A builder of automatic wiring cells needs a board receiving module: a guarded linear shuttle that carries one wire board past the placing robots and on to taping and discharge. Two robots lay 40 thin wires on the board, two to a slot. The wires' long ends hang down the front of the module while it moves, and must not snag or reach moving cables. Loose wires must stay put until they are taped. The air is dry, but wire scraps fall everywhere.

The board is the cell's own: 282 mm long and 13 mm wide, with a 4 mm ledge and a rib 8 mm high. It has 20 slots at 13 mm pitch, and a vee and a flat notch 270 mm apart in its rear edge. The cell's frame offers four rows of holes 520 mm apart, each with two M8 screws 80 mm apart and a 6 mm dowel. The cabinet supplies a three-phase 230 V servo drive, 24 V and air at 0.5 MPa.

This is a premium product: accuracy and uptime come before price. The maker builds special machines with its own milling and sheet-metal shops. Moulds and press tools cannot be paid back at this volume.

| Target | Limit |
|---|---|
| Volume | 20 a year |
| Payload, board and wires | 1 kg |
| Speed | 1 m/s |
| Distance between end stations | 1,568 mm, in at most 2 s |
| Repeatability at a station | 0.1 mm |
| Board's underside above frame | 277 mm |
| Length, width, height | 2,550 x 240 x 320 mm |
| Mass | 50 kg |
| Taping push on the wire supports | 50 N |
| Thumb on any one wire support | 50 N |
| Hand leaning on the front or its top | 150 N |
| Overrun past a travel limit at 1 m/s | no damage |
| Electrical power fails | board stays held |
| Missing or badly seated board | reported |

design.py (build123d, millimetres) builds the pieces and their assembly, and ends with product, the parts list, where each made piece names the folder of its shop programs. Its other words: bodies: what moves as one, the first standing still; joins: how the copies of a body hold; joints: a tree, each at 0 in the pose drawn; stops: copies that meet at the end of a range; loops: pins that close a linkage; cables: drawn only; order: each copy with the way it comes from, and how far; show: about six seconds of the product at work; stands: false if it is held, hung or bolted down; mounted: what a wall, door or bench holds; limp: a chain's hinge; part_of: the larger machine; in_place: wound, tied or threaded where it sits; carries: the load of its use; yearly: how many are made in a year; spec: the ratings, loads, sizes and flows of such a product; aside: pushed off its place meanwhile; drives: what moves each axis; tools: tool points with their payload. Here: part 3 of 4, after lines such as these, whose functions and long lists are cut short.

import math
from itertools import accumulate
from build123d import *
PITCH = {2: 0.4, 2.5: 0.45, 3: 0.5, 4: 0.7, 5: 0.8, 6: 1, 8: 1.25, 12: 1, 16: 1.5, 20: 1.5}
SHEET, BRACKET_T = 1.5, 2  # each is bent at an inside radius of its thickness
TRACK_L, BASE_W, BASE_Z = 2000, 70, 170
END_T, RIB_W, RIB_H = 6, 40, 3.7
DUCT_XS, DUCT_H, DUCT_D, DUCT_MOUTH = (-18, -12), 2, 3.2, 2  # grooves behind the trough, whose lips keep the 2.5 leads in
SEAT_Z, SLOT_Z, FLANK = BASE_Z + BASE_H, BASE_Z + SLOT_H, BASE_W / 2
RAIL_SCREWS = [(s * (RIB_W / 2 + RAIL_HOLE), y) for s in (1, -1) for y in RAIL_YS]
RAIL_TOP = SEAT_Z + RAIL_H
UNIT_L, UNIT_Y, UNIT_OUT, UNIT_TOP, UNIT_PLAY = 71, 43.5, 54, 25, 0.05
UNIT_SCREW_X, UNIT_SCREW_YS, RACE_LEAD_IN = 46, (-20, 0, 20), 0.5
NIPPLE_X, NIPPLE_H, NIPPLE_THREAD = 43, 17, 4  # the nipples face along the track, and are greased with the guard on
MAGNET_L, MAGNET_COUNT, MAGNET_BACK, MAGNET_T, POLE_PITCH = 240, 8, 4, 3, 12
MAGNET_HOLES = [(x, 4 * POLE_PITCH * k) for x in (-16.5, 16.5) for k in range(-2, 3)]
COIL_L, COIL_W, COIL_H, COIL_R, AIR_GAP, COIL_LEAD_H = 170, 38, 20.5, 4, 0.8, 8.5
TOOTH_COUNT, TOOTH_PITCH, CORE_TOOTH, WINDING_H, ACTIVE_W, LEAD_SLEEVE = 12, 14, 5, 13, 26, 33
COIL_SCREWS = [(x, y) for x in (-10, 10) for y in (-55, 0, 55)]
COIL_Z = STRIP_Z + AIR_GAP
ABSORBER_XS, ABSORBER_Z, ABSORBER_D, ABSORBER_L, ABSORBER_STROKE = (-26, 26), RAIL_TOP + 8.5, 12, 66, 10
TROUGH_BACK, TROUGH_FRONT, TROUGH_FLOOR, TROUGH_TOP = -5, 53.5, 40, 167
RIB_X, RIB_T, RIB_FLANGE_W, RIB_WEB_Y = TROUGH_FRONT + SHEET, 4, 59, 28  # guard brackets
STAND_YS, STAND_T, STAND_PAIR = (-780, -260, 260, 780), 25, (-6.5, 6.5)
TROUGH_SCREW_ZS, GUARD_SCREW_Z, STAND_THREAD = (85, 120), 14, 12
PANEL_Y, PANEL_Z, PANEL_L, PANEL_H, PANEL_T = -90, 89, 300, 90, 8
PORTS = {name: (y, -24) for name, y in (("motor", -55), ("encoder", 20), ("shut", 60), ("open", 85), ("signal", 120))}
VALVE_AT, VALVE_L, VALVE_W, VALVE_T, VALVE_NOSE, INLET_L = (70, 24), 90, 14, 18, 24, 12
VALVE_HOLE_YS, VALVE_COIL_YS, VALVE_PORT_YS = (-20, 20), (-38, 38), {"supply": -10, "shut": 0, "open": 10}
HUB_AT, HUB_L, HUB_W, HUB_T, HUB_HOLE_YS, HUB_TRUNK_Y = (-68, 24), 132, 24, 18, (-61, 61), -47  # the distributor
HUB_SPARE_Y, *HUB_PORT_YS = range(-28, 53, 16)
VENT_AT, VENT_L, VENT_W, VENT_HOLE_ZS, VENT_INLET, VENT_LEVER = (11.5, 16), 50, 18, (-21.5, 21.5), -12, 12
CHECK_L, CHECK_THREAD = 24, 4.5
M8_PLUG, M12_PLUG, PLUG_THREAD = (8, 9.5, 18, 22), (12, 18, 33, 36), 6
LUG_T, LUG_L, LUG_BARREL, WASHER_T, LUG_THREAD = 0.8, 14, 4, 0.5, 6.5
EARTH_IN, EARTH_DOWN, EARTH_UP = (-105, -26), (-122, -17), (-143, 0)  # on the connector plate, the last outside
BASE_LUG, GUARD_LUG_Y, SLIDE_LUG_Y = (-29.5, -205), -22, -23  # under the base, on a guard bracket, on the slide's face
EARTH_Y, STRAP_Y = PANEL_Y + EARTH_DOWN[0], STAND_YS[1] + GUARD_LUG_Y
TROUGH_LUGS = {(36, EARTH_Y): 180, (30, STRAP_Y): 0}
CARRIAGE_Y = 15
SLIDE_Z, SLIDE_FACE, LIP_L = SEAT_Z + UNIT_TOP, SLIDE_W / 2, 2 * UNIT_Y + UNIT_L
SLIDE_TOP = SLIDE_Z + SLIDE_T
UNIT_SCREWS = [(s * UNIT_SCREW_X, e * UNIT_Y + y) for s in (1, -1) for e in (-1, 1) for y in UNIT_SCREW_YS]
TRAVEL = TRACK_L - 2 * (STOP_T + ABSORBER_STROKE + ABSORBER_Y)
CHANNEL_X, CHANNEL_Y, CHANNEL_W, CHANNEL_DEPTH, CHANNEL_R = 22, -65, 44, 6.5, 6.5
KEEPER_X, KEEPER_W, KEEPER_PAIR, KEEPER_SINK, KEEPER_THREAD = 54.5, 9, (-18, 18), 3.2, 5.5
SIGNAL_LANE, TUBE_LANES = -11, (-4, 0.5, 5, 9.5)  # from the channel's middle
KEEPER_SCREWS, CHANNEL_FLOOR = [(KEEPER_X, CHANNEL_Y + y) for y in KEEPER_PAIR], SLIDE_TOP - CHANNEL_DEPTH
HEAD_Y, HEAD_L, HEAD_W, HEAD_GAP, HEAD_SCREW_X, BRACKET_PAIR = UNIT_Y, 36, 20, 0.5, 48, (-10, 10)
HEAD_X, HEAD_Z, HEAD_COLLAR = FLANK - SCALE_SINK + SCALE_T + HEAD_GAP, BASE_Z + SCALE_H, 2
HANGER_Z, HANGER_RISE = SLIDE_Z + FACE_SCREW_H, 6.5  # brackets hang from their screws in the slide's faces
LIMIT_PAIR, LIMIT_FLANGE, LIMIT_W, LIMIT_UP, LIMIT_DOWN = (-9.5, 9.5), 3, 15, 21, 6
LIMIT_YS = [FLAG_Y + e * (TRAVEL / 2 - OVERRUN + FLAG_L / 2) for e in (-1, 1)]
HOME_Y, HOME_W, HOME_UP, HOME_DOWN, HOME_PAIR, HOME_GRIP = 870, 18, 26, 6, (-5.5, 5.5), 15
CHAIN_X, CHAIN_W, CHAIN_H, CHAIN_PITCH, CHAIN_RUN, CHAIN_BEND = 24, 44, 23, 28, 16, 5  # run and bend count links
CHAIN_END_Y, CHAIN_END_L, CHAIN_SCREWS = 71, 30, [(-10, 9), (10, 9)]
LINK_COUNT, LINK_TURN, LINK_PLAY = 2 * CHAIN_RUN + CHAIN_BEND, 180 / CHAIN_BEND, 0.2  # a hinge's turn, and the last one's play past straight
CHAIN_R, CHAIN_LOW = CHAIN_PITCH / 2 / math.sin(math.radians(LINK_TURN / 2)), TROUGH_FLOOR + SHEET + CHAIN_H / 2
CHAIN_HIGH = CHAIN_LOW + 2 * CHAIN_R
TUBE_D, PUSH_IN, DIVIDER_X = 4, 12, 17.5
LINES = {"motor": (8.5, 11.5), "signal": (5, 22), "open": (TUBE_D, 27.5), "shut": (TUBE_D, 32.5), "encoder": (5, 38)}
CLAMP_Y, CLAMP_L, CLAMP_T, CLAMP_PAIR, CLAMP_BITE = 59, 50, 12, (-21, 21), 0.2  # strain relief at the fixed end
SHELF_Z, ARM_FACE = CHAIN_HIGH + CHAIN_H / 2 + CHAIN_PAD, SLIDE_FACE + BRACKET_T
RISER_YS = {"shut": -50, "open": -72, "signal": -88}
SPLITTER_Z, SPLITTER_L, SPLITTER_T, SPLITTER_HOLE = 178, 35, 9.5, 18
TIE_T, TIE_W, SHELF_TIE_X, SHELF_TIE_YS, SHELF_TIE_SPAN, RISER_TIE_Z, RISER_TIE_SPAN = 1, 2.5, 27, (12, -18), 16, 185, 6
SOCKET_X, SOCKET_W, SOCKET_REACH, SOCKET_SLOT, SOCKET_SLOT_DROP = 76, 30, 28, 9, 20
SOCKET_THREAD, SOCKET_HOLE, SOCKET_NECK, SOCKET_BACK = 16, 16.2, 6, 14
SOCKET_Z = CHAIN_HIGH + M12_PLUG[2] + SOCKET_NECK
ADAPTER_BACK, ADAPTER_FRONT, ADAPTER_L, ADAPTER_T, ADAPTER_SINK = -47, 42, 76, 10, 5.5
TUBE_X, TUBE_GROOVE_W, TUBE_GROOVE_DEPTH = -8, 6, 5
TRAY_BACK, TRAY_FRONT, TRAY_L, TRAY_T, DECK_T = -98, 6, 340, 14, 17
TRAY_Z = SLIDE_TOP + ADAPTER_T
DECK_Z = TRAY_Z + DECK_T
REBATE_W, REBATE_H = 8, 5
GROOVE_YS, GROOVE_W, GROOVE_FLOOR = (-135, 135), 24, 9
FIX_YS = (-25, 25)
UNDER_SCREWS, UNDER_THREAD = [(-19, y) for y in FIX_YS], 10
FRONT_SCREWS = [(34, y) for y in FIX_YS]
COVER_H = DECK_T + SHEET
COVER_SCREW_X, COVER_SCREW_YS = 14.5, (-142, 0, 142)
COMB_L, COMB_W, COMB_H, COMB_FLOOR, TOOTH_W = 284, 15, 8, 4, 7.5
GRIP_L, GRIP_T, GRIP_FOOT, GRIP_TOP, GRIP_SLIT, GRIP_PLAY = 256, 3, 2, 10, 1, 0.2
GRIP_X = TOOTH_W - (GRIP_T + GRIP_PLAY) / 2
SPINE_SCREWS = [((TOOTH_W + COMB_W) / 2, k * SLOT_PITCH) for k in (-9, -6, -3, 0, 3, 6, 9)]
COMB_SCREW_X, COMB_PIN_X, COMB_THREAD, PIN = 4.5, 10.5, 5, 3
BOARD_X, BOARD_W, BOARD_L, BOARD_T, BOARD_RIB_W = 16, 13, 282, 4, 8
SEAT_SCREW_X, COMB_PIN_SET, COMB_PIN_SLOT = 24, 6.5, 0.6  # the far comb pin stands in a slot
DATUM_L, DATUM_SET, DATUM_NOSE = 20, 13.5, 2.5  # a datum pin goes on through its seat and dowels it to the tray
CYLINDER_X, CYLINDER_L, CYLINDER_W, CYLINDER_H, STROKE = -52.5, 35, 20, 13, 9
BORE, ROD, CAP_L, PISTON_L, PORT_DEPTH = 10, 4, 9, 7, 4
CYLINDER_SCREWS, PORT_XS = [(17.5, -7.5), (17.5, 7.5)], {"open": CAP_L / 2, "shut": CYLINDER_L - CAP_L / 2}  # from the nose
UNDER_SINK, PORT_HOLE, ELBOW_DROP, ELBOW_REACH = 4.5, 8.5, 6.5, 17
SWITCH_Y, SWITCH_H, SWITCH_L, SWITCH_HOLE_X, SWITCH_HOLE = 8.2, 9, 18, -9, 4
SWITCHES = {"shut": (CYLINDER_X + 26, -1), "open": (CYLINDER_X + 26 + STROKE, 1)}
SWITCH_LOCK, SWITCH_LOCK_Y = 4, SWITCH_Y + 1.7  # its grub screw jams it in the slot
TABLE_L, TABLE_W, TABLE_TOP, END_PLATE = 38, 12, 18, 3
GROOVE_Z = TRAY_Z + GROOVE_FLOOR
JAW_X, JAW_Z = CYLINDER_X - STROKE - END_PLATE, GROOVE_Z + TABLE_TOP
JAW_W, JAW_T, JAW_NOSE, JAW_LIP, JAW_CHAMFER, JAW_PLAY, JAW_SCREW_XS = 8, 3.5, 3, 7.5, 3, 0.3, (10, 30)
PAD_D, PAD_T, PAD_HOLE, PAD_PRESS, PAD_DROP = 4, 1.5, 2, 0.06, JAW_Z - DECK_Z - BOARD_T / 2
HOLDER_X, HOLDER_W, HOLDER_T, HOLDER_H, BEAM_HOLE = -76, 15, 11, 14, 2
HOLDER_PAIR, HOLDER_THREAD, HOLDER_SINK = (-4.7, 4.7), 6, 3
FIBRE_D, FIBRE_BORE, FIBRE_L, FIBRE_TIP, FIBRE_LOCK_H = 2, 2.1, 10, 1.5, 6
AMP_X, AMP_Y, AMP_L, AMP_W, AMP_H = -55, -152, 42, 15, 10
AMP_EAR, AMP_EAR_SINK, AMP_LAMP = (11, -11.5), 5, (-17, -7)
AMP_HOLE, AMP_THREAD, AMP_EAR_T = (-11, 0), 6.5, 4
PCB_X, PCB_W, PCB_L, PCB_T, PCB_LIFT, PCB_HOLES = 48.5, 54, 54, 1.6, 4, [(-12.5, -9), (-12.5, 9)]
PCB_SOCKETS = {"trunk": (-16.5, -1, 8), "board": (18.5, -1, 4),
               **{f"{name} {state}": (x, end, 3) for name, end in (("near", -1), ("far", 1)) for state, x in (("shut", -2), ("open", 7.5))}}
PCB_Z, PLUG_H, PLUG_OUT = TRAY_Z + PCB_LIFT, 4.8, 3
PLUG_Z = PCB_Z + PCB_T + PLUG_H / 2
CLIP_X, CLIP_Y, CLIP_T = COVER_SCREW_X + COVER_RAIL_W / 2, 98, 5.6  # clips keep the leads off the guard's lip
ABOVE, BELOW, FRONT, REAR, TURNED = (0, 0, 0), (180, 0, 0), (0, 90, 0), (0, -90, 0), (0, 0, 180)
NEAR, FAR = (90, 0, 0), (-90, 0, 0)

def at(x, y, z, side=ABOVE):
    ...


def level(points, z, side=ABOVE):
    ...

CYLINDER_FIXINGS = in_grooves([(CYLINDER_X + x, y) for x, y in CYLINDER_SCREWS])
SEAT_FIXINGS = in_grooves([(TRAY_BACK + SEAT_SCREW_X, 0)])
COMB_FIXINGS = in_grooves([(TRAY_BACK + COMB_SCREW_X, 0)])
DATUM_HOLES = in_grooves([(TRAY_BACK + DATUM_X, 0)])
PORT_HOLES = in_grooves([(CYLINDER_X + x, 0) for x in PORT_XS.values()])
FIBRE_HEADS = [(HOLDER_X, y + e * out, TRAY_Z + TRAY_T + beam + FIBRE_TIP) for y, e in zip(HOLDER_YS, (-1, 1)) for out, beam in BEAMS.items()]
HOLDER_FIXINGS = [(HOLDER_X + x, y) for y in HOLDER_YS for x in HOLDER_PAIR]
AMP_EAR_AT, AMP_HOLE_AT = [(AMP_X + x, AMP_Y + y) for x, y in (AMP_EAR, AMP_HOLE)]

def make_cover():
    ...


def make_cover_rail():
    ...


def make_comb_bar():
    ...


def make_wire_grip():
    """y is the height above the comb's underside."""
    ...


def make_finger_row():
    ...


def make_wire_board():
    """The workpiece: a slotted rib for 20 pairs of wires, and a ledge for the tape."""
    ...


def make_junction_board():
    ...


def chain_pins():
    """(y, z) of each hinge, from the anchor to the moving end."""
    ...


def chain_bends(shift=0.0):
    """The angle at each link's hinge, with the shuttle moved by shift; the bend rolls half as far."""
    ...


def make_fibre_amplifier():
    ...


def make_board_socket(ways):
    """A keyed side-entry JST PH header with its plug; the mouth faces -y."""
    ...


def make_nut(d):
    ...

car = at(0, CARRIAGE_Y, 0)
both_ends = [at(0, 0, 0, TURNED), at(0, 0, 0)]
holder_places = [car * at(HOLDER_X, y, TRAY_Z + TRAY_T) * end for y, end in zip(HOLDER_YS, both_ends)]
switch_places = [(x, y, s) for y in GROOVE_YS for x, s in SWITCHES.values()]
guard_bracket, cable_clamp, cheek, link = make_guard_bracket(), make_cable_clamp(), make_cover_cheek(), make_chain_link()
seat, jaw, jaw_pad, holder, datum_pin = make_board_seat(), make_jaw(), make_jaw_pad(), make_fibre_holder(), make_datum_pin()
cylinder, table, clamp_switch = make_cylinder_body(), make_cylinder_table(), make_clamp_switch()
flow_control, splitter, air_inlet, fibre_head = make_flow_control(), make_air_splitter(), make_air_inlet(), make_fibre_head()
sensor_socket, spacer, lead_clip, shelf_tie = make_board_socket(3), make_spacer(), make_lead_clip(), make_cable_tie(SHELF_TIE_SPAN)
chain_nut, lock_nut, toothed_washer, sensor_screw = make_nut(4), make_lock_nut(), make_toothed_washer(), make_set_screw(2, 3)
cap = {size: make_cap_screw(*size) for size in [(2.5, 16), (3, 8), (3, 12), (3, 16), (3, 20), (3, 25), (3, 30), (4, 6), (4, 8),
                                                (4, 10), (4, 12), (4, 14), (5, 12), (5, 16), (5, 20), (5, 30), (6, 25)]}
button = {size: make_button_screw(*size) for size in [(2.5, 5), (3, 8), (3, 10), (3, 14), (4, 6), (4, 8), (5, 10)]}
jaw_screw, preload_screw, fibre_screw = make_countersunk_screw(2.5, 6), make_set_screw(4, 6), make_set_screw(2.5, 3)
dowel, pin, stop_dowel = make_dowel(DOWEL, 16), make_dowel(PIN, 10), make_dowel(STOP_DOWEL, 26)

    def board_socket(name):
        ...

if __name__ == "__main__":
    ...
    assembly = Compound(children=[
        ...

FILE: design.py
        *[car * place * cap[5, 12] for place in level(UNDER_SCREWS, SLIDE_TOP + ADAPTER_SINK, BELOW)],  # Adapter screw
        *[car * place * cap[5, 12] for place in level(FRONT_SCREWS, TRAY_Z - ADAPTER_SINK)],  # Adapter screw
        car * at(COVER_SCREW_X, 0, TRAY_Z) * make_cover_rail(),  # Cover rail-1
        *[car * at(COVER_SCREW_X, y, SLIDE_TOP + ADAPTER_SINK, BELOW) * cap[4, 12] for y in FIX_YS],  # Cover rail screw
        car * at(0, 0, TRAY_Z) * make_cover(),  # Cover-1
        *[car * at(0, y, TRAY_Z, NEAR) * cheek for y in (SHEET - TRAY_L / 2, TRAY_L / 2)],  # Cover cheek
        *[car * at(COVER_SCREW_X, y, TRAY_Z + COVER_H) * button[3, 8] for y in COVER_SCREW_YS],  # Cover screw

        car * at(TRAY_BACK, GROOVE_YS[0], GROOVE_Z) * seat,  # Near seat-1
        car * at(TRAY_BACK, GROOVE_YS[1], GROOVE_Z) * seat,  # Far seat-1
        *[car * place * cap[3, 12] for place in level(SEAT_FIXINGS, TRAY_Z + UNDER_SINK, BELOW)],  # Seat screw
        *[car * place * datum_pin for place in level(DATUM_HOLES, DECK_Z - DATUM_SET)],  # Datum pin
        *[car * at(TRAY_BACK + COMB_PIN_X, y, DECK_Z - COMB_PIN_SET) * pin for y in GROOVE_YS],  # Comb pin
        car * at(TRAY_BACK, 0, DECK_Z) * make_comb_bar(),  # Comb bar-1
        *[car * place * cap[3, 16] for place in level(COMB_FIXINGS, TRAY_Z + REBATE_H, BELOW)],  # Comb screw
        car * at(TRAY_BACK + GRIP_X - GRIP_T / 2, 0, DECK_Z) * Location(Plane.YZ) * make_wire_grip(),  # Wire grip-1
        car * at(TRAY_BACK, 0, DECK_Z + COMB_FLOOR) * make_finger_row(),  # Finger row-1
        *[car * at(TRAY_BACK + x, y, DECK_Z + COMB_FLOOR + SHEET) * button[2.5, 5] for x, y in SPINE_SCREWS],  # Finger screw
        car * at(TRAY_BACK + BOARD_X, 0, DECK_Z) * make_wire_board(),  # Wire board-1

        *[car * at(CYLINDER_X, y, GROOVE_Z) * cylinder for y in GROOVE_YS],  # Cylinder body
        *[car * at(CYLINDER_X, y, GROOVE_Z) * table for y in GROOVE_YS],  # Cylinder table
        *[car * place * cap[3, 8] for place in level(CYLINDER_FIXINGS, TRAY_Z + UNDER_SINK, BELOW)],  # Cylinder screw
        *[car * at(x, y + s * SWITCH_Y, GROOVE_Z + SWITCH_H, FRONT) * clamp_switch for x, y, s in switch_places],  # Clamp sensor
        *[car * at(x - SWITCH_LOCK, y + s * SWITCH_LOCK_Y, GROOVE_Z + SWITCH_H, (-90 * s, 0, 0)) * sensor_screw for x, y, s in switch_places],  # Sensor screw
        car * at(JAW_X, GROOVE_YS[0], JAW_Z) * jaw,  # Near jaw-1
        car * at(JAW_X, GROOVE_YS[1], JAW_Z) * jaw,  # Far jaw-1
        *[car * at(JAW_X - JAW_NOSE, y, JAW_Z - PAD_DROP, REAR) * jaw_pad for y in GROOVE_YS],  # Jaw pad
        *[car * at(JAW_X + x, y, JAW_Z + JAW_T) * jaw_screw for y in GROOVE_YS for x in JAW_SCREW_XS],  # Jaw screw
        *[car * at(x, y, GROOVE_Z, (0, 0, math.copysign(90, -y))) * flow_control for x, y in PORT_HOLES],  # Flow control

        *[place * holder for place in holder_places],  # Fibre holder
        *[car * place * cap[2.5, 16] for place in level(HOLDER_FIXINGS, TRAY_Z + HOLDER_SINK, BELOW)],  # Holder screw
        *[car * at(*place) * fibre_head for place in FIBRE_HEADS],  # Fibre head
        *[place * side * at(0, HOLDER_T / 2, FIBRE_LOCK_H, FAR) * fibre_screw for place in holder_places for side in both_ends],  # Fibre screw
        car * at(AMP_X, AMP_Y, TRAY_Z) * make_fibre_amplifier(),  # Fibre amplifier-1
        car * at(*AMP_EAR_AT, TRAY_Z + TRAY_T - AMP_EAR_SINK) * cap[3, 16],  # Ear screw-1
        car * at(*AMP_EAR_AT, TRAY_Z - AMP_EAR_T, BELOW) * make_nut(3),  # Ear nut-1
        car * at(*AMP_HOLE_AT, TRAY_Z - AMP_H, BELOW) * button[3, 14],  # Amplifier screw-1

        car * at(PCB_X, 0, PCB_Z) * make_junction_board(),  # Junction board-1
        *[car * at(PCB_X + x, y, TRAY_Z) * spacer for x, y in PCB_HOLES],  # Spacer
        *[car * at(PCB_X + x, y, PCB_Z + PCB_T) * cap[3, 12] for x, y in PCB_HOLES],  # Junction screw
        board_socket("trunk") * make_board_socket(8),  # Trunk socket-1
        board_socket("board") * make_board_socket(4),  # Amplifier socket-1
        *[board_socket(name) * sensor_socket for name, (_, _, ways) in PCB_SOCKETS.items() if ways == 3],  # Sensor socket
        *[car * at(CLIP_X, y, PLUG_Z) * lead_clip for y in (-CLIP_Y, CLIP_Y)],  # Lead clip
    ])


# ---- Cables and tubes
def frame(*points):
    return [("frame", Vector(p)) for p in points]


def carriage(*points):
    return [("carriage", Vector(p) + Vector(0, CARRIAGE_Y, 0)) for p in points]


def mark(body, point, way):
    return [body, [round(v, 2) for v in point], [round(v, 4) for v in way]]


def cable(d, finish, corners):
    """A line through corners, each rounded to 3.1 diameters."""
    ways = [(b[1] - a[1]).normalized() for a, b in zip(corners, corners[1:])]
    through = [mark(*corners[0], ways[0])]
    for (body, point), a, b in zip(corners[1:], ways, ways[1:]):
        back = 3.1 * d * math.tan(math.radians(a.get_angle(b)) / 2)
        if (point - a * back - Vector(through[-1][1])).dot(a) > 0.5:
            through.append(mark(body, point - a * back, a))
        through.append(mark(body, point + b * back, b))
    return {"d": d, "finish": finish, "through": through + [mark(*corners[-1], ways[-1])]}


def chain_line(name, finish, moving, swing=()):
    """From its port, through the strain relief and every link, to the carriage."""
    d, x = LINES[name]
    fixed = [port(PORTS[name]), *(swing or [port(PORTS[name], x), (x, CARRIAGE_Y + CLAMP_Y - CLAMP_T, CHAIN_LOW)])]
    before = cable(d, finish, frame(*fixed, (x, CARRIAGE_Y + CHAIN_END_Y, CHAIN_LOW)))
    pins = [Vector(x, y, z) for y, z in chain_pins()]
    links = [mark(link, (a + b) / 2, (b - a).normalized()) for link, a, b in zip(LINKS, pins, pins[1:])]
    after = cable(d, finish, carriage((x, CHAIN_END_Y, CHAIN_HIGH), *moving))
    return {**before, "through": before["through"] + links + after["through"]}


def port(place, x=TROUGH_BACK, dy=0, dz=0):
    return (x, PANEL_Y + place[0] + dy, PANEL_Z + place[1] + dz)


def to_riser(name, out):
    """Up against the shelf, over the motor cable, through both ties and out under the near hanger."""
    d, x = LINES[name]
    tied, y = SHELF_Z - d / 2, RISER_YS[name]
    return [(x, CHAIN_END_Y - 23, CHAIN_HIGH), (x, SHELF_TIE_YS[0] + 10, tied), (x, SHELF_TIE_YS[1] - 8, tied),
            (x, y, RISER_FOOT), (out, y, RISER_FOOT)]


def to_cylinder(name, end, lane, *way):
    """From a splitter through the keeper and, by way of (x, y, z), to the flow control at that end of the tray."""
    x, y, top = CYLINDER_X + PORT_XS[name], RISER_YS[name] + end * SPLITTER_T / 2, SPLITTER_Z + SPLITTER_L
    low, mouth = CHANNEL_FLOOR + TUBE_D / 2, GROOVE_YS[1] - ELBOW_REACH
    return carriage((SPLITTER_X, y, top), (SPLITTER_X, y, top + 6), (SPLITTER_X + 12, lane, low), (KEEPER_X - 15, lane, low), *way,
                    (x, end * (mouth - 24), TUBE_Z), (x, end * (mouth - 8), GROOVE_Z - ELBOW_DROP), (x, end * mouth, GROOVE_Z - ELBOW_DROP))


def to_distributor(k, x, z):
    """From (x, z) above the distributor into its kth plug."""
    _, y, end = port(HUB_AT, dy=HUB_PORT_YS[k], dz=M8_PLUG[3])
    return [(x, y, z), (x, y, z - 14), (HUB_PLUG_X, y, end + 9), (HUB_PLUG_X, y, end)]


def plug(name, out=0):
    x, end, _ = PCB_SOCKETS[name]
    return (PCB_X + x, end * (PCB_L / 2 + PLUG_OUT + out), PLUG_Z)


def to_board(name, y, dz):
    """Under the cover rail, through the clip on its front face and across to the plug."""
    x, end = CLIP_X + CLIP_T / 2, PCB_SOCKETS[name][1]
    return [(x + 2, y, LEAD_Z), (x, end * (abs(y) - 19), PLUG_Z + dz), (x, end * (CLIP_Y - 12), PLUG_Z + dz),
            (*plug(name, 20)[:2], PLUG_Z + dz), plug(name, 6), plug(name)]


def from_switch(name, groove, x, s):
    y, z = groove + s * SWITCH_Y, GROOVE_Z + SWITCH_H
    return [(x, y, z), (SWITCH_HOLE_X, y, z), (SWITCH_HOLE_X, y, LEAD_Z - 3), *to_board(name, y, 0 if s * groove > 0 else -2.3)]


def fibre(head, dy, *way):
    """From a head, by way of (x, y), round into the amplifier's back."""
    x, y, top = head
    turn = AMP_BACK - 12 + abs(dy)
    return cable(1.2, LEAD, carriage((x, y, top - FIBRE_L), (x, y, LEAD_Z), *[(*p, LEAD_Z) for p in way],
                                     (turn, AMP_Y + 17 if way else y, LEAD_Z), (turn, AMP_Y + dy, AMP_Z), (AMP_BACK, AMP_Y + dy, AMP_Z)))


LINKS = [f"link {k}" for k in range(1, LINK_COUNT + 1)]

OUTER_X, DUCT_Z, RISER_FOOT, SPLITTER_X = TROUGH_BACK - PANEL_T, BASE_Z + 1.7, 148, ARM_FACE + SPLITTER_T / 2
HUB_PLUG_X, HEAD_PLUG_X = OUTER_X - HUB_T - M8_PLUG[2], HEAD_X + HEAD_W + HEAD_COLLAR + M8_PLUG[2]
TUBE_Z, LEAD_Z, UNDER_Z = TRAY_Z - 2.5, TRAY_Z - 2.5, SLIDE_TOP + 2.3
SIGNAL_X, SIGNAL_Y, SIGNAL_Z = ARM_FACE + LINES["signal"][0] / 2, CHANNEL_Y + SIGNAL_LANE, CHANNEL_FLOOR + LINES["signal"][0] / 2
NEAR_OPEN, FAR_OPEN, NEAR_SHUT, FAR_SHUT = [CHANNEL_Y + y for y in TUBE_LANES]
OPEN_X, SHUT_X = [CYLINDER_X + x for x in PORT_XS.values()]
MOTOR_X, MOTOR_LEAD_Z, SOCKET_TOP = LINES["motor"][1], COIL_Z + COIL_LEAD_H, SOCKET_Z + BRACKET_T + SOCKET_BACK
LUG_H = WASHER_T + LUG_BARREL / 2
LUG_X, LUG_Z, STRAP_END_X = TROUGH_BACK + LUG_H, TROUGH_FLOOR + SHEET + LUG_H, RIB_X + RIB_T + LUG_H
(FEED_LUG_X, _), (STRAP_X, _) = TROUGH_LUGS
AMP_Z, AMP_BACK = TRAY_Z - AMP_H / 2, AMP_X - AMP_L / 2
AIR, LEAD, EARTH = "#3f8fe0 plastic", "black rubber", "#9acd32 plastic"


def copies(name, count, first=1):
    return [f"{name}-{k}" for k in range(first, first + count)]


def made(folder, material, finish, **more):
    return {"folder": folder, "material": material, "finish": finish, **more}


def unit(name, material, finish, grams, **more):
    return {"bought": name, "material": material, "finish": finish, "grams": grams, **more}


def thread(d, start, end, male=False, pitch=None):
    return {"male": male, "d": d, "pitch": pitch or PITCH[d], "from": list(start), "to": list(end)}


def threads(d, places, top, bottom, male=False, pitch=None):
    return [thread(d, (x, y, top), (x, y, bottom), male, pitch) for x, y in places]


def put(names, way=None, travel=40):
    names = [names] if isinstance(names, str) else names
    return {"put": names, "from": way, "travel": travel} if way else {"put": names}


def earthed(count, first, way):
    return [put(copies(f"Earth {part}", count, first), way) for part in ("washer", "lug", "screw")]


def magnets(first, count):
    screws = len(MAGNET_HOLES)
    return [*[put(plate, TOP) for plate in copies("Magnet plate", count, first)],
            put(copies("Magnet screw", count * screws, (first - 1) * screws + 1), TOP)]


def rolled(shift):
    """Shuttle and links with the chain's bend rolled on; the last link finds its angle on the chain end's pin."""
    bends = chain_bends(shift)
    reach = CHAIN_PITCH * sum(math.cos(math.radians(slope)) for slope in accumulate(bends))
    return {"shuttle": round(reach, 3), **{link: round(a - b, 3) for link, a, b in zip(LINKS[:-1], bends, chain_bends())}}


def run(start, end, seconds):
    """Moves of the shuttle, each of half a link."""
    count = round(abs(end - start) * 2 / CHAIN_PITCH)
    return [{"move": rolled(start + (end - start) * k / count), "seconds": seconds / count, "steady": True} for k in range(1, count + 1)]


ALU, STEEL, STAINLESS = "aluminium 6061-T6", "steel DC01", "stainless steel 304"
GREEN, PINK = "#7af27a paint", "#ffa6f0 paint"
MOTOR = "iron-core linear motor coil, three-phase 230 V, 80 N at 2 A, 240 N at 6 A, with thermal switch"
CHAIN = "cable drag chain 18 x 35, R45, 37 links with dividers and end brackets"
CYLINDER = "miniature guided air cylinder, bore 10, stroke 10, double acting, 39 N at 0.5 MPa"
TOP, BOTTOM, FORE, AFT, NEAR_END, FAR_END = [0, 0, 1], [0, 0, -1], [1, 0, 0], [-1, 0, 0], [0, -1, 0], [0, 1, 0]
HOME, OUT = -TRAVEL / 2 - CARRIAGE_Y, TRAVEL / 2 - CARRIAGE_Y
FETCH, LAYING, DISCHARGE = -28 * CHAIN_PITCH, 4 * CHAIN_PITCH, 28 * CHAIN_PITCH  # the cell's stations
BOARD_MIDDLE = [TRAY_BACK + BOARD_X + BOARD_W / 2, CARRIAGE_Y, DECK_Z]

product = {
    "name": "Board receiving shuttle",
    "yearly": 20,
    "part_of": "wire board loading cell",
    "stands": False,
    "mounted": copies("Stand", len(STAND_YS)),
    "pieces": {
        "Base": made("base", "aluminium 6063-T6", "#ecc4e6 anodised"),
        "End filler": made("end_filler", ALU, "#ecc4e6 anodised"),
        "Magnet cover": made("magnet_cover", "stainless spring steel 301", "#fff4ff satin"),
        "End stop": made("end_stop", ALU, "#74886f anodised"),
        "Stand": made("stand", ALU, "aluminium"),
        "Chain trough": made("chain_trough", STEEL, GREEN),
        "Guard plate": made("guard_plate", STEEL, GREEN),
        "Near guard end": made("near_guard_end", STEEL, GREEN),
        "Far guard end": made("far_guard_end", STEEL, GREEN),
        "Guard bracket": made("guard_bracket", "mild steel S235", GREEN),
        "Connector plate": made("connector_plate", ALU, "aluminium"),
        "Slide": made("slide", ALU, "aluminium"),
        "Head bracket": made("head_bracket", STEEL, "zinc steel"),
        "Flag": made("flag", STEEL, "zinc steel"),
        "Chain arm": made("chain_arm", STEEL, "zinc steel"),
        "Socket bracket": made("socket_bracket", STEEL, "zinc steel"),
        "Line keeper": made("line_keeper", ALU, "aluminium"),
        "Cable clamp": made("cable_clamp", "acetal (POM)", "white plastic"),
        "Tray adapter": made("tray_adapter", ALU, "aluminium"),
        "Tray": made("tray", ALU, "#a9a9f5 anodised"),
        "Cover": made("cover", STAINLESS, PINK),
        "Cover cheek": made("cover_cheek", STAINLESS, PINK),
        "Cover rail": made("cover_rail", ALU, "aluminium"),
        "Comb bar": made("comb_bar", ALU, "#01b0ff anodised"),
        "Wire grip": made("wire_grip", "silicone", "#01b0ff rubber"),
        "Finger row": made("finger_row", "spring steel", "blackened steel"),
        "Near seat": made("board_seat", ALU, "#9ca3a6 anodised"),
        "Far seat": made("board_seat", ALU, "#e01010 anodised"),
        "Near jaw": made("jaw", "steel C45", "#c2c9e4 paint"),
        "Far jaw": made("jaw", "steel C45", "#7a0c0c paint"),
        "Jaw pad": made("jaw_pad", "acetal (POM)", "black plastic"),
        "Fibre holder": made("fibre_holder", ALU, "#f5833d anodised"),
        "Junction board": made("junction_board", "FR4", "green plastic"),

        "Wire board": unit("the cell's wire board, 20 slots at 13", ALU, "#2c2c48 anodised", 58, prop=True),
        "Rail": unit("rail of a separate-type linear guide, 15 x 14, hardened and ground, 2000 long", "bearing steel 100Cr6", "#f7e9f6 satin", 2750),
        "Ball unit": unit("block of a separate-type linear guide, two rows of recirculating balls, with wipers", "bearing steel 100Cr6", "steel", 180,
                          threads=threads(4, [(UNIT_SCREW_X - RIB_W / 2, y) for y in UNIT_SCREW_YS], UNIT_TOP, UNIT_TOP - 8)
                          + [thread(3, *[(NIPPLE_X - RIB_W / 2, e * (UNIT_L / 2 - y), NIPPLE_H) for y in (0, NIPPLE_THREAD)]) for e in (-1, 1)]),
        "Grease nipple": unit("ball-type grease nipple M3", "brass C360", "steel", 0.7, threads=threads(3, [(0, 0)], 0, 1 - NIPPLE_THREAD, male=True)),
        "Magnet plate": unit("linear motor stator, magnet plate 240 long, 20 poles", "mild steel S235", "steel", 410),
        "Motor core": unit(MOTOR, "electrical steel M400-50A", "dark grey steel", 500, threads=threads(4, COIL_SCREWS, COIL_H, COIL_H - 6)),
        "Motor winding": unit(MOTOR, "copper", "copper", 280),
        "Encoder scale": unit("self-adhesive magnetic tape 10 x 1.4, steel-backed, 1780 long", STAINLESS, "dark grey plastic", 110),
        "Read head": unit("magnetic linear encoder read head with M8 socket, 1 um, RS-422, 5 V 0.5 W", "zinc", "black paint", 30,
                          threads=[thread(8, *[(HEAD_W + HEAD_COLLAR + x, 0, 0) for x in (0, PLUG_THREAD)], male=True, pitch=1)]),
        "Limit sensor": unit("fork photo sensor, 5 mm slot, 24 V 0.4 W", "PBT-GF30", "black plastic", 6),
        "Home sensor": unit("precision fork photo sensor, 5 mm slot, 24 V 0.4 W", "PBT-GF30", "#e8e0e8 plastic", 15),
        # Each is drawn as one piece, and the shuttle's range ends where the rods touch
        "Shock absorber": unit("hydraulic shock absorber M12x1, stroke 10, 16 J, with stop collar", "steel C45", "blackened steel", 40,
                               threads=threads(ABSORBER_D, [(0, 0)], 0, -ABSORBER_L, male=True)),
        "Absorber nut": unit("the shock absorber's lock nut M12x1, 14 across flats", "steel C45", "blackened steel", 2,
                             threads=threads(ABSORBER_D, [(0, 0)], 0, 4)),
        "Chain anchor": unit(CHAIN, "PA6-GF30", "black plastic", 13),
        "Chain link": unit(CHAIN, "PA6-GF30", "black plastic", 10),
        "Chain end": unit(CHAIN, "PA6-GF30", "black plastic", 30),
        "Cylinder body": unit(CYLINDER, ALU, "#f2f2f0 anodised", 28,
                              threads=threads(3, CYLINDER_SCREWS + [(x, 0) for x in PORT_XS.values()], 0, PORT_DEPTH)),
        "Cylinder table": unit(CYLINDER, "stainless steel 420", "steel", 20,
                               threads=threads(2.5, [(JAW_X - CYLINDER_X + x, 0) for x in JAW_SCREW_XS], TABLE_TOP, TABLE_TOP - 3.4)),
        "Clamp sensor": unit("magnetic cylinder sensor for a 3 mm round slot, 24 V 0.2 W", "PBT-GF30", "black plastic", 1,
                             threads=[thread(2, (0, -1.5, -SWITCH_LOCK), (0, 1.5, -SWITCH_LOCK))]),
        "Flow control": unit("meter-out flow control, swivel elbow, M3 to 4 mm push-in", "brass C360", "steel", 5,
                             threads=threads(3, [(0, 0)], 0, 2.5, male=True)),
        "Air splitter": unit("push-in union Y for 4 mm tube", "PBT-GF30", "white plastic", 4),
        "Valve": unit("5/2 bistable solenoid valve with silencers, 4 mm push-in, 24 V 0.8 W", ALU, "light grey plastic", 60),
        "Vent valve": unit("3/2 hand lever valve with detent, M5 inlet, 4 mm push-in outlet, vents its outlet when shut", ALU, "light grey plastic", 45,
                           threads=threads(5, [(VENT_INLET, 0)], VALVE_T, VALVE_T - CHECK_THREAD - 1.5)),
        "Non-return valve": unit("non-return valve, 4 mm push-in to M5, opens toward the thread", "brass C360", "steel", 11,
                                 threads=threads(5, [(0, 0)], 0, -CHECK_THREAD, male=True)),
        "Air inlet": unit("bulkhead push-in union for 4 mm tube, M12x1", "brass C360", "steel", 15,
                          threads=threads(12, [(0, 0)], 0, -PANEL_T, male=True)),
        # No two of the four cables from the cabinet have the same plug
        "Signal socket": unit("M16 panel connector, 8 poles, 60 V 5 A, M20x1.5", "brass C360", "steel", 30,
                              threads=threads(20, [(0, 0)], 0, -PANEL_T, male=True)),
        "Encoder socket": unit("M12 panel connector, 12 poles, 30 V 1.5 A, M16x1.5", "brass C360", "steel", 20,
                               threads=threads(16, [(0, 0)], 0, -PANEL_T, male=True)),
        "Motor socket": unit("M17 power panel connector, 6 poles and earth, 630 V 14 A, M20x1.5", "brass C360", "steel", 40,
                             threads=threads(20, [(0, 0)], 0, -PANEL_T, male=True)),
        "Distributor": unit("passive distributor, six M8 ports to one M12 socket of 8 poles, 24 V 2 A", "PBT-GF30", "black plastic", 90,
                            threads=threads(8, [(y, 0) for y in HUB_PORT_YS], HUB_T, HUB_T - PLUG_THREAD - 1, pitch=1)),
        "Sensor plug": unit("M8 angled plug, 3 poles, 60 V 3 A", "TPU", "black plastic", 6,
                            threads=threads(8, [(0, 0)], 0, -PLUG_THREAD, male=True, pitch=1)),
        "Encoder plug": unit("M8 angled plug, 8 poles, screened, 30 V 1.5 A", "TPU", "black plastic", 8,
                             threads=threads(8, [(0, 0)], 0, PLUG_THREAD + 1, pitch=1)),
        "Motor plug": unit("M12 angled power plug, M-coded, 5 poles and earth, screened, 630 V 8 A", "TPU", "black plastic", 35,
                           threads=threads(12, [(0, 0)], 0, PLUG_THREAD + 1)),
        "Coil socket": unit("M12 power flange socket, M-coded, 5 poles and earth, 630 V 8 A, M16x1.5", "brass C360", "steel", 25,
                            threads=threads(SOCKET_THREAD, [(0, 0)], 0, -BRACKET_T - SOCKET_NECK, male=True)
                            + threads(12, [(0, 0)], -BRACKET_T - SOCKET_NECK, -BRACKET_T - SOCKET_NECK - PLUG_THREAD, male=True)),
        "Socket nut": unit("the flange socket's nut M16x1.5", "brass C360", "steel", 3, threads=threads(SOCKET_THREAD, [(0, 0)], 0, 3)),
        **dict.fromkeys(("Shelf tie", "Riser tie"), unit("cable tie 2.5 x 100", "PA6", "black plastic", 0.3)),
        "Datum pin": unit("hardened locating pin 3 m6 x 20 with collar and taper nose", "tool steel O1", "steel", 1.2),
        "Earth lug": unit("crimp ring terminal M4 for 1.5 mm2", "copper", "zinc steel", 1),
        "Earth washer": unit("toothed lock washer DIN 6798 A 4.3", "spring steel", "zinc steel", 0.1),  # drawn without its teeth
        "Lead clip": unit("self-adhesive cable clip for three 2.5 mm leads", "PA6", "white plastic", 0.4),
        "Fibre head": unit("side-view through-beam optical fibre head 2 x 10", STAINLESS, "steel", 0.25),
        "Fibre amplifier": unit("two-channel optical fibre sensor amplifier, 24 V 0.7 W", "PC", "#4a4a4a plastic", 12),
        "Trunk socket": unit("JST PH side-entry connector with plug, 8 ways, 2 A", "PA6", "white plastic", 1),
        "Amplifier socket": unit("JST PH side-entry connector with plug, 4 ways, 2 A", "PA6", "white plastic", 0.6),
        "Sensor socket": unit("JST PH side-entry connector with plug, 3 ways, 2 A", "PA6", "white plastic", 0.5),
        "Spacer": unit("spacer sleeve 3.2 x 6 x 4", "brass C360", "brass", 0.7),
        **{name: unit(f"T-slot nut M{d} for a 6 mm slot", "mild steel S235", "zinc steel", 3, threads=threads(d, [(0, 0)], 1.5, -4))
           for name, d in (("Stand nut", 5), ("Sensor nut", 3))},
        **{name: {"bought": size} for name, size in {
            "Stand screw": "ISO4762 M5x20", "Rail screw": "ISO4762 M4x14", "Magnet screw": "ISO7380 M3x10",
            "Stop dowel": "ISO2338 8x26", "Stop screw": "ISO4762 M6x25", "Limit screw": "ISO4762 M3x8",
            "Home screw": "ISO4762 M3x20", "Trough screw": "ISO7380 M5x10", "Trough nut": "CLINCH M4",
            "Guard screw": "ISO4762 M5x16", "Tab screw": "ISO7380 M4x6", "Panel screw": "ISO7380 M4x8",
            "Valve screw": "ISO4762 M3x25", "Vent screw": "ISO4762 M3x25", "Earth screw": "ISO4762 M4x6", "Chain screw": "ISO7380 M4x8",
            "Chain nut": "ISO4032 M4", "Tab nut": "CLINCH M4", "Distributor screw": "ISO4762 M3x25",
            "Splitter nut": "CLINCH M3", "Splitter screw": "ISO7380 M3x14", "Keeper screw": "ISO4762 M3x8",
            "Relief screw": "ISO4762 M3x30", "Relief nut": "ISO10511 M3", "Unit screw": "ISO4762 M4x10",
            "Preload screw": "ISO4026 M4x6", "Coil screw": "ISO4762 M4x8", "Slide dowel": "ISO2338 4x16",
            "Head nut": "CLINCH M3", "Head screw": "ISO7380 M3x14", "Bracket screw": "ISO4762 M3x8",
            "Arm screw": "ISO4762 M4x8", "Tray dowel": "ISO2338 4x16", "Tray screw": "ISO4762 M5x30",
            "Adapter screw": "ISO4762 M5x12", "Cover rail screw": "ISO4762 M4x12", "Cover screw": "ISO7380 M3x8",
            "Seat screw": "ISO4762 M3x12", "Comb pin": "ISO2338 3x10",
            "Comb screw": "ISO4762 M3x16", "Finger screw": "ISO7380 M2.5x5", "Cylinder screw": "ISO4762 M3x8",
            "Jaw screw": "ISO10642 M2.5x6", "Holder screw": "ISO4762 M2.5x16",
            "Fibre screw": "ISO4026 M2.5x3", "Ear screw": "ISO4762 M3x16", "Amplifier screw": "ISO7380 M3x14",
            "Ear nut": "ISO4032 M3", "Sensor screw": "ISO4026 M2x3", "Junction screw": "ISO4762 M3x12"}.items()},
    },
    "bodies": {
        "frame": ["Base-1"],
        "carriage": [
            *[f"{name}-1" for name in (
                "Slide", "Motor core", "Motor winding", "Head bracket", "Read head", "Encoder plug", "Flag", "Socket bracket", "Coil socket",
                "Socket nut", "Motor plug", "Chain arm", "Chain end", "Riser tie", "Line keeper", "Tray adapter", "Tray", "Cover rail", "Cover",
                "Near seat", "Far seat", "Comb bar", "Wire grip", "Finger row", "Wire board", "Fibre amplifier", "Ear screw", "Ear nut",
                "Amplifier screw", "Junction board", "Trunk socket", "Amplifier socket")],
            *copies("Unit screw", len(UNIT_SCREWS)), *copies("Coil screw", len(COIL_SCREWS)), *copies("Finger screw", len(SPINE_SCREWS)),
            *copies("Cover screw", 3), *copies("Bracket screw", 6), *copies("Chain screw", 2, 3), *copies("Chain nut", 2, 3),
            "Earth washer-8", "Earth lug-8", "Earth screw-8",
            *[c for name in ("Ball unit", "Grease nipple", "Preload screw", "Shock absorber", "Absorber nut", "Arm screw", "Adapter screw",
                             "Cylinder screw", "Flow control", "Clamp sensor", "Sensor screw", "Sensor socket", "Holder screw", "Fibre head",
                             "Fibre screw") for c in copies(name, 4)],
            *[c for name in ("Slide dowel", "Head nut", "Head screw", "Tray dowel", "Tray screw", "Cover rail screw", "Cover cheek",
                             "Seat screw", "Datum pin", "Comb pin", "Comb screw", "Cylinder body", "Air splitter", "Splitter nut",
                             "Splitter screw", "Shelf tie", "Keeper screw", "Fibre holder", "Spacer", "Junction screw",
                             "Lead clip") for c in copies(name, 2)]],
        "near jaw": ["Cylinder table-1", "Near jaw-1", "Jaw pad-1", *copies("Jaw screw", 2)],
        "far jaw": ["Cylinder table-2", "Far jaw-1", "Jaw pad-2", *copies("Jaw screw", 2, 3)],
        **{link: [copy] for link, copy in zip(LINKS, copies("Chain link", LINK_COUNT))},
    },
    # Screws and studs on the carriage, rails, magnets and stops go in with medium threadlocker, which is not listed
    "joins": [
        # TIG stitch welds, dressed before the powder coat
        *[[piece, "Guard plate-1", "weld"] for piece in ["Near guard end-1", "Far guard end-1", *copies("Guard bracket", 4)]],
        *[[piece, "Cover-1", "weld"] for piece in copies("Cover cheek", 2)],
        # Self-clinching nuts, pressed in before the coat
        *[[piece, "Chain trough-1", "press"] for piece in copies("Trough nut", 2)],
        *[[piece, f"{end} guard end-1", "press"] for first, end in ((1, "Near"), (3, "Far")) for piece in copies("Tab nut", 2, first)],
        *[[piece, "Chain arm-1", "press"] for piece in copies("Splitter nut", 2)],
        *[[piece, "Head bracket-1", "press"] for piece in copies("Head nut", 2)],
        # Dowels are tight in the piece named here and slip in the other
        *[[piece, "Slide-1", "press"] for piece in copies("Slide dowel", 2)],
        *[[piece, "Tray adapter-1", "press"] for piece in copies("Tray dowel", 2)],
        *[[f"{pin}-{k}", seat, "press"] for pin in ("Datum pin", "Comb pin") for k, seat in ((1, "Near seat-1"), (2, "Far seat-1"))],
        *[[f"Stop dowel-{k}", f"End stop-{k}", "press"] for k in (1, 2)],
        *[[piece, "Junction board-1", "solder"] for piece in ["Trunk socket-1", "Amplifier socket-1", *copies("Sensor socket", 4)]],
        ["Encoder scale-1", "Base-1", "glue"], ["Jaw pad-1", "Near jaw-1", "press"], ["Jaw pad-2", "Far jaw-1", "press"],
        *[[piece, "Cover rail-1", "glue"] for piece in copies("Lead clip", 2)],
        # The board lies on its seats, and the jaws press it against the datum pins
        ["Wire board-1", "Near seat-1", "rests"], ["Wire board-1", "Far seat-1", "rests"],
    ],
    "joints": [
        {"name": "shuttle", "type": "slide", "on": "frame", "moves": "carriage", "at": [0, CARRIAGE_Y, RAIL_TOP - 4],
         "axis": [0, 1, 0], "range": [HOME, OUT]},
        # With no board in the tray a jaw shuts 1 further, to its cylinder's end
        *[{"name": f"{end} clamp", "type": "slide", "on": "carriage", "moves": f"{end} jaw",
           "at": [CYLINDER_X, CARRIAGE_Y + y, GROOVE_Z + CYLINDER_H / 2], "axis": [1, 0, 0], "range": [0, STROKE]}
          for end, y in zip(("near", "far"), GROOVE_YS)],
        *[{"name": link, "type": "hinge", "on": before, "moves": link, "at": [CHAIN_X, *pin], "axis": [1, 0, 0],
           "range": [-LINK_PLAY if link == LINKS[-1] else -bend, LINK_TURN - bend], "limp": True}
          for before, link, pin, bend in zip(["frame", *LINKS], LINKS, chain_pins(), chain_bends())],
    ],
    "loops": [{"between": [LINKS[-1], "carriage"], "at": [CHAIN_X, *chain_pins()[-1]], "axis": [1, 0, 0]}],
    "stops": [
        {"joint": "shuttle", "at": HOME, "between": ["Shock absorber-1", "End stop-1"]},
        {"joint": "shuttle", "at": OUT, "between": ["Shock absorber-3", "End stop-2"]},
        *[stop for k, end in ((1, "near"), (2, "far")) for stop in (
            {"joint": f"{end} clamp", "at": 0, "between": [f"Jaw pad-{k}", "Wire board-1"]},
            {"joint": f"{end} clamp", "at": STROKE, "between": [f"Cylinder table-{k}", f"Cylinder body-{k}"]})],
    ],
    "drives": [
        {"joint": "shuttle", "by": ["Magnet plate-5", "Motor core-1"], "rated": 80, "peak": 240, "speed": 1000, "brake": False},
        # A cylinder shuts with 39 N and opens with 33
        *[{"joint": f"{end} clamp", "by": [f"Cylinder body-{k}", f"Cylinder table-{k}"], "rated": 39, "peak": 39, "speed": 50}
          for k, end in ((1, "near"), (2, "far"))],
    ],
    "tools": [{"on": "Tray-1", "at": BOARD_MIDDLE, "payload_kg": 1}],
    # Supplies, all fused in the cell's cabinet, end at the connector plate:
    #   servo drive, 3 x 230 V, 2 A (6 A peak): motor socket, motor cable (phases, earth and thermal switch), motor plug, coil socket, coil;
    #     from the coil socket, earth goes to the coil's iron and to a lug on the slide
    #   drive's encoder input, 5 V, 0.1 A: encoder socket, encoder cable, encoder plug, read head
    #   controller, 24 V, 0.1 A: signal socket, signal cable, junction board (fused), a shut and an open sensor on each clamp,
    #     and the fibre amplifier with its two outputs
    #   controller, 24 V, 0.15 A: distributor, with a plug each for both limits and the home sensor (drive inputs) and both valve coils (outputs)
    #   air, 0.5 MPa: non-return valve, vent valve, the clamp valve's supply port, inlets, tubes "shut" and "open", splitters, flow controls, both cylinders
    # The axis has no brake. On the cell's stop buttons the drive halts it, then the safety relay cuts the drive; the valve stays put.
    "cables": [
        chain_line("motor", "#f07818 plastic", [(MOTOR_X, 0, CHAIN_HIGH), (SOCKET_X - M12_PLUG[3], 0, CHAIN_HIGH)],
                   [port(PORTS["motor"], 23), port(PORTS["motor"], 23, 36, -7), (MOTOR_X, port(PORTS["motor"])[1] + 70, CHAIN_LOW)]),
        cable(6, "#f07818 plastic", carriage((COIL_W / 2 + LEAD_SLEEVE, 0, MOTOR_LEAD_Z), (SOCKET_X, 0, MOTOR_LEAD_Z), (SOCKET_X, 0, SOCKET_TOP))),
        chain_line("encoder", "#2e8b3d plastic", [(LINES["encoder"][1], HEAD_Y - 8, CHAIN_HIGH), (HEAD_PLUG_X, HEAD_Y, CHAIN_HIGH),
                                                  (HEAD_PLUG_X, HEAD_Y, HEAD_Z - M8_PLUG[3])]),
        chain_line("signal", "grey plastic", [*to_riser("signal", SIGNAL_X), (SIGNAL_X, RISER_YS["signal"], RISER_TIE_Z + 18),
                                              (SIGNAL_X + 21, SIGNAL_Y, SIGNAL_Z), (plug("trunk")[0] + 2, SIGNAL_Y, SIGNAL_Z),
                                              plug("trunk", 31), plug("trunk")]),
        *[chain_line(name, AIR, [*to_riser(name, SPLITTER_X), (SPLITTER_X, RISER_YS[name], SPLITTER_Z)]) for name in PORT_XS],
        # Air from the vent valve to the clamp valve, from there to the inlets, and from the splitters to the cylinders
        cable(TUBE_D, AIR, frame(port(VENT_AT, OUTER_X - VALVE_NOSE), port(VENT_AT, -54), port(VALVE_AT, -54, VALVE_PORT_YS["supply"]),
                                 port(VALVE_AT, OUTER_X - VALVE_NOSE, VALVE_PORT_YS["supply"]))),
        *[cable(TUBE_D, AIR, frame(port(VALVE_AT, OUTER_X - VALVE_NOSE, VALVE_PORT_YS[name]), port(VALVE_AT, -54, VALVE_PORT_YS[name]),
                                   port(PORTS[name], -54), port(PORTS[name], OUTER_X - INLET_L))) for name in PORT_XS],
        cable(TUBE_D, AIR, to_cylinder("open", -1, NEAR_OPEN, (25, NEAR_OPEN, UNDER_Z), (-28, NEAR_OPEN, UNDER_Z), (OPEN_X, NEAR_OPEN, TUBE_Z))),
        cable(TUBE_D, AIR, to_cylinder("open", 1, FAR_OPEN, (25, FAR_OPEN, UNDER_Z), (-28, FAR_OPEN, UNDER_Z),
                                       (ADAPTER_BACK - 3, FAR_OPEN, TUBE_Z), (ADAPTER_BACK - 3, 60, TUBE_Z))),
        cable(TUBE_D, AIR, to_cylinder("shut", -1, NEAR_SHUT, (20, NEAR_SHUT, TUBE_Z), (SHUT_X, NEAR_SHUT, TUBE_Z))),
        cable(TUBE_D, AIR, to_cylinder("shut", 1, FAR_SHUT, (20, FAR_SHUT, TUBE_Z), (TUBE_X, FAR_SHUT, TUBE_Z), (TUBE_X, 50, TUBE_Z))),
        # Clamp sensors and fibre amplifier to the junction board
        *[cable(2, LEAD, carriage(*from_switch(f"{end} {state}", y, *switch)))
          for end, y in zip(("near", "far"), GROOVE_YS) for state, switch in SWITCHES.items()],
        cable(2.5, LEAD, carriage((AMP_X + AMP_L / 2, AMP_Y, AMP_Z), (-20, AMP_Y, AMP_Z), *to_board("board", AMP_Y, 2.6))),
        fibre(FIBRE_HEADS[0], -3), fibre(FIBRE_HEADS[1], -1),
        fibre(FIBRE_HEADS[2], 1, (-55.5, 115), (-55.5, -119)), fibre(FIBRE_HEADS[3], 3, (-54, 115), (-54, -121)),
        # Travel sensors and valve coils to the distributor, all behind the trough
        *[cable(2.5, LEAD, frame((-FLANK - 8, y, SLOT_Z - LIMIT_DOWN), (-FLANK - 8, y, DUCT_Z), (x, y, DUCT_Z), *to_distributor(k, x, DUCT_Z)))
          for k, (y, x) in enumerate([(LIMIT_YS[0], DUCT_XS[1]), (LIMIT_YS[1], DUCT_XS[1]), (HOME_Y, DUCT_XS[0])])],
        *[cable(2, LEAD, frame(port(VALVE_AT, OUTER_X - 8, coil, VALVE_W / 2), port(VALVE_AT, OUTER_X - 8, coil, rise),
                               port(HUB_AT, HUB_PLUG_X, y, rise), port(HUB_AT, HUB_PLUG_X, y, M8_PLUG[3])))
          for coil, y, rise in zip(VALVE_COIL_YS, HUB_PORT_YS[::-1], (30, 36))],
        # Protective conductor, 1.5 mm2: socket to plate, plate to base, plate to trough, trough to guard, coil socket to slide
        cable(2.5, EARTH, frame(port(PORTS["motor"], dy=-7), port(PORTS["motor"], 10, -7), port(EARTH_IN, LUG_X, LUG_L + 6), port(EARTH_IN, LUG_X, LUG_L))),
        cable(2.5, EARTH, frame(port(EARTH_UP, OUTER_X - LUG_H, dz=LUG_L), port(EARTH_UP, OUTER_X - LUG_H, dz=PANEL_H / 2),
                                (BASE_LUG[0], PANEL_Y + EARTH_UP[0], BASE_Z - LUG_H), (BASE_LUG[0], BASE_LUG[1] - LUG_L, BASE_Z - LUG_H))),
        cable(2.5, EARTH, frame(port(EARTH_DOWN, LUG_X, dz=-LUG_L), port(EARTH_DOWN, LUG_X, dz=-LUG_L - 4), (8, EARTH_Y, LUG_Z),
                                (FEED_LUG_X - LUG_L, EARTH_Y, LUG_Z))),
        cable(2.5, EARTH, frame((STRAP_X + LUG_L, STRAP_Y, LUG_Z), (STRAP_END_X, STRAP_Y, LUG_Z), (STRAP_END_X, STRAP_Y, GUARD_SCREW_Z + LUG_L))),
        cable(2.5, EARTH, carriage((SOCKET_X, -4.5, SOCKET_TOP), (SOCKET_X, -4.5, SOCKET_TOP + 6),
                                   (SLIDE_FACE + LUG_H, SLIDE_LUG_Y, HANGER_Z - LUG_L - 6), (SLIDE_FACE + LUG_H, SLIDE_LUG_Y, HANGER_Z - LUG_L))),
    ],
    # Lines have no step here: they go into the base's grooves before the stands, and through the chain's opened crossbars
    # before the upper cable clamp
    "order": [
        put("Base-1"),
        put([*copies("Stand nut", 8), *copies("Sensor nut", 6)], NEAR_END, TRACK_L),
        put(copies("Stand", 4), AFT, 60), put(copies("Stand screw", 8), AFT),
        put(copies("Rail", 2), TOP), put(copies("Rail screw", len(RAIL_SCREWS)), TOP), put("Encoder scale-1", FORE),
        # The slide runs on where two magnet plates are still missing, and has all four units on the rails before it meets a magnet.
        *magnets(3, MAGNET_COUNT - 2),
        {"group": "slide", "steps": [
            put("Slide-1"), put(copies("Slide dowel", 2), TOP), put(["Motor core-1", "Motor winding-1"], BOTTOM),
            put(copies("Coil screw", len(COIL_SCREWS)), TOP),
            put(copies("Ball unit", 4), BOTTOM), put(copies("Unit screw", len(UNIT_SCREWS)), TOP),
            *[put(copies(name, 2, first), way, 80) for first, way in ((1, NEAR_END), (3, FAR_END))
              for name in ("Grease nipple", "Shock absorber", "Absorber nut")]]},
        put("@slide", NEAR_END, 1170), put(copies("Preload screw", 4), FORE),
        *magnets(1, 2), put(copies("End filler", 2), TOP), put("Magnet cover-1", NEAR_END, TRACK_L),
        *[step for k in (1, 2) for step in (
            {"group": f"stop {k}", "steps": [put(f"End stop-{k}"), put(f"Stop dowel-{k}", BOTTOM)]}, put(f"@stop {k}", TOP))],
        put(copies("Stop screw", 4), BOTTOM), *earthed(1, 6, BOTTOM),
        put(copies("Limit sensor", 2), AFT), put(copies("Limit screw", 4), AFT), put("Home sensor-1", AFT), put(copies("Home screw", 2), AFT),
        {"group": "panel", "steps": [
            put("Connector plate-1"), put(["Signal socket-1", "Encoder socket-1", "Motor socket-1", *copies("Air inlet", 2)], AFT),
            put(["Valve-1", "Distributor-1", "Vent valve-1"], AFT),
            put([*copies("Valve screw", 2), *copies("Distributor screw", 2), *copies("Vent screw", 2)], AFT),
            put("Non-return valve-1", AFT),
            *earthed(2, 1, FORE), *earthed(1, 3, AFT)]},
        {"group": "arm", "steps": [
            put("Chain arm-1"), put(copies("Splitter nut", 2), AFT), put(copies("Air splitter", 2), FORE), put(copies("Splitter screw", 2), FORE)]},
        # The chain comes joined: each link's outer leaves are sprung open over the pins of the one before.
        {"group": "chain", "steps": [
            put("Chain anchor-1"), *[{**put(link), "in_place": "opened"} for link in [*copies("Chain link", LINK_COUNT), "Chain end-1"]]]},
        {"group": "trough", "steps": [
            put("Chain trough-1"), put(copies("Trough nut", 2), BOTTOM), put("@panel", AFT, 90), put(copies("Panel screw", 4), FORE),
            *earthed(2, 4, TOP),
            put("@chain", TOP, 130),
            put(copies("Chain nut", 2), TOP, 25), put(copies("Chain screw", 2), BOTTOM),
            put("Cable clamp-1", FORE, 70), put("Cable clamp-2", FORE, 70), put(copies("Relief screw", 2), BOTTOM),
            put(copies("Relief nut", 2), TOP, 20), put("@arm", TOP),
            put(copies("Chain nut", 2, 3), BOTTOM, 25), put(copies("Chain screw", 2, 3), TOP),
            {"put": [*copies("Shelf tie", 2), "Riser tie-1"], "in_place": "tied"}]},
        put("@trough", FORE, 150), put(copies("Trough screw", 8), FORE), put(copies("Arm screw", 4), FORE),
        put(copies("Sensor plug", len(HUB_PORT_YS)), AFT),
        {"group": "read head", "steps": [
            put("Head bracket-1"), put(copies("Head nut", 2), TOP, 50), put("Read head-1", BOTTOM), put(copies("Head screw", 2), BOTTOM)]},
        put("@read head", FORE), put("Socket bracket-1", FORE), put([*copies("Bracket screw", 2), *copies("Bracket screw", 2, 5)], FORE),
        put("Coil socket-1", TOP, 20), put("Socket nut-1", BOTTOM, 20), put("Motor plug-1", BOTTOM, 20), put("Encoder plug-1", FORE),
        *earthed(1, 8, FORE), put("Flag-1", AFT), put(copies("Bracket screw", 2, 3), AFT),
        *[{"group": f"{end.lower()} jaw", "steps": [put(f"{end} jaw-1"), put(f"Jaw pad-{k}", AFT)]} for k, end in ((1, "Near"), (2, "Far"))],
        *[{"group": f"{end} clamp", "steps": [
            put([f"Cylinder body-{k}", f"Cylinder table-{k}"]), put(copies("Clamp sensor", 2, 2 * k - 1), FORE),
            put(f"Sensor screw-{2 * k - 1}", NEAR_END), put(f"Sensor screw-{2 * k}", FAR_END),
            put(f"@{end} jaw", TOP), put(copies("Jaw screw", 2, 2 * k - 1), TOP)]} for k, end in ((1, "near"), (2, "far"))],
        *[{"group": f"holder {k}", "steps": [
            put(f"Fibre holder-{k}"), put(copies("Fibre head", 2, 2 * k - 1), BOTTOM),
            put(f"Fibre screw-{2 * k - 1}", inward), put(f"Fibre screw-{2 * k}", outward)]}
          for k, inward, outward in ((1, FAR_END, NEAR_END), (2, NEAR_END, FAR_END))],
        {"group": "comb", "steps": [
            put("Comb bar-1"), put("Wire grip-1", TOP), put("Finger row-1", FORE), put(copies("Finger screw", len(SPINE_SCREWS)), TOP)]},
        {"group": "adapter", "steps": [
            put("Tray adapter-1"), put(copies("Tray dowel", 2), TOP), put("Cover rail-1", TOP), put(copies("Cover rail screw", 2), BOTTOM)]},
        *[{"group": f"{end.lower()} seat", "steps": [put(f"{end} seat-1"), put(f"Datum pin-{k}", BOTTOM), put(f"Comb pin-{k}", TOP)]}
          for k, end in ((1, "Near"), (2, "Far"))],
        {"group": "tray", "steps": [
            put("Tray-1"), put("@near seat", TOP), put("@far seat", TOP), put("@comb", TOP),
            put([*copies("Seat screw", 2), *copies("Comb screw", 2)], BOTTOM),
            put("@near clamp", TOP), put("@far clamp", TOP), put(copies("Cylinder screw", 4), BOTTOM), put(copies("Flow control", 4), BOTTOM),
            put("@holder 1", TOP), put("@holder 2", TOP), put(copies("Holder screw", 4), BOTTOM),
            put("Fibre amplifier-1", BOTTOM), put("Amplifier screw-1", BOTTOM), put("Ear screw-1", TOP), put("Ear nut-1", BOTTOM),
            put("@adapter", BOTTOM), put(copies("Adapter screw", 2), BOTTOM)]},
        # The tray comes with its four tubes plugged in; their ends go into the splitters, in the open.
        put("@tray", TOP), put([*copies("Tray screw", 2), *copies("Adapter screw", 2, 3)], TOP),
        put("Line keeper-1", TOP), put(copies("Keeper screw", 2), TOP),
        {"group": "junction", "steps": [put("Junction board-1"), put(["Trunk socket-1", "Amplifier socket-1", *copies("Sensor socket", 4)], TOP)]},
        put(copies("Spacer", 2), TOP), put("@junction", TOP), put(copies("Junction screw", 2), TOP),
        put(copies("Lead clip", 2), FORE),
        # Guard and cover go on last. Valves, distributor, travel sensors and grease nipples are reached with both in place.
        *[{"group": f"{end.lower()} end", "steps": [put(f"{end} guard end-1"), put(copies("Tab nut", 2, first), FORE, 110)]}
          for first, end in ((1, "Near"), (3, "Far"))],
        {"group": "guard", "steps": [
            put("Guard plate-1"), put("@near end", NEAR_END), put("@far end", FAR_END), put(copies("Guard bracket", 4), AFT, 60)]},
        put("@guard", FORE, 120), put(copies("Guard screw", 8), FORE, 60), put(copies("Tab screw", 4), AFT),
        put("Earth washer-7", FORE), {**put("Earth lug-7"), "path": [[20, 0, 0], [0, 0, -9], [40, 0, 0]]}, put("Earth screw-7", FORE),
        {"group": "cover", "steps": [put("Cover-1"), put("Cover cheek-1", NEAR_END), put("Cover cheek-2", FAR_END)]},
        put("@cover", TOP, 50), put(copies("Cover screw", 3), TOP),
        # The board is laid in with both jaws drawn back.
        {**put("Wire board-1", TOP), "aside": {c: [STROKE, 0, 0] for c in (
            "Near jaw-1", "Far jaw-1", *copies("Cylinder table", 2), *copies("Jaw pad", 2), *copies("Jaw screw", 4))}},
    ],
    # Fetch a board, clamp it with the near jaw first, creep under the placing robots, carry it to discharge and let go.
    "show": [
        *run(0, FETCH, 1),
        {"move": {"near clamp": STROKE, "far clamp": STROKE}, "seconds": 0.4},
        {"move": {"near clamp": 0, "far clamp": STROKE / 2}, "seconds": 0.3},
        {"move": {"far clamp": 0}, "seconds": 0.2},
        *run(FETCH, -LAYING, 0.9), *run(-LAYING, LAYING, 1), *run(LAYING, DISCHARGE, 0.9),
        {"move": {"near clamp": STROKE, "far clamp": STROKE}, "seconds": 0.4},
        {"move": {"near clamp": 0, "far clamp": 0}, "seconds": 0.3},
        *run(DISCHARGE, 0, 1),
    ],
    "carries": [{"on": ["Tray-1"], "newtons": 60}],  # the board's weight and the taping unit's push
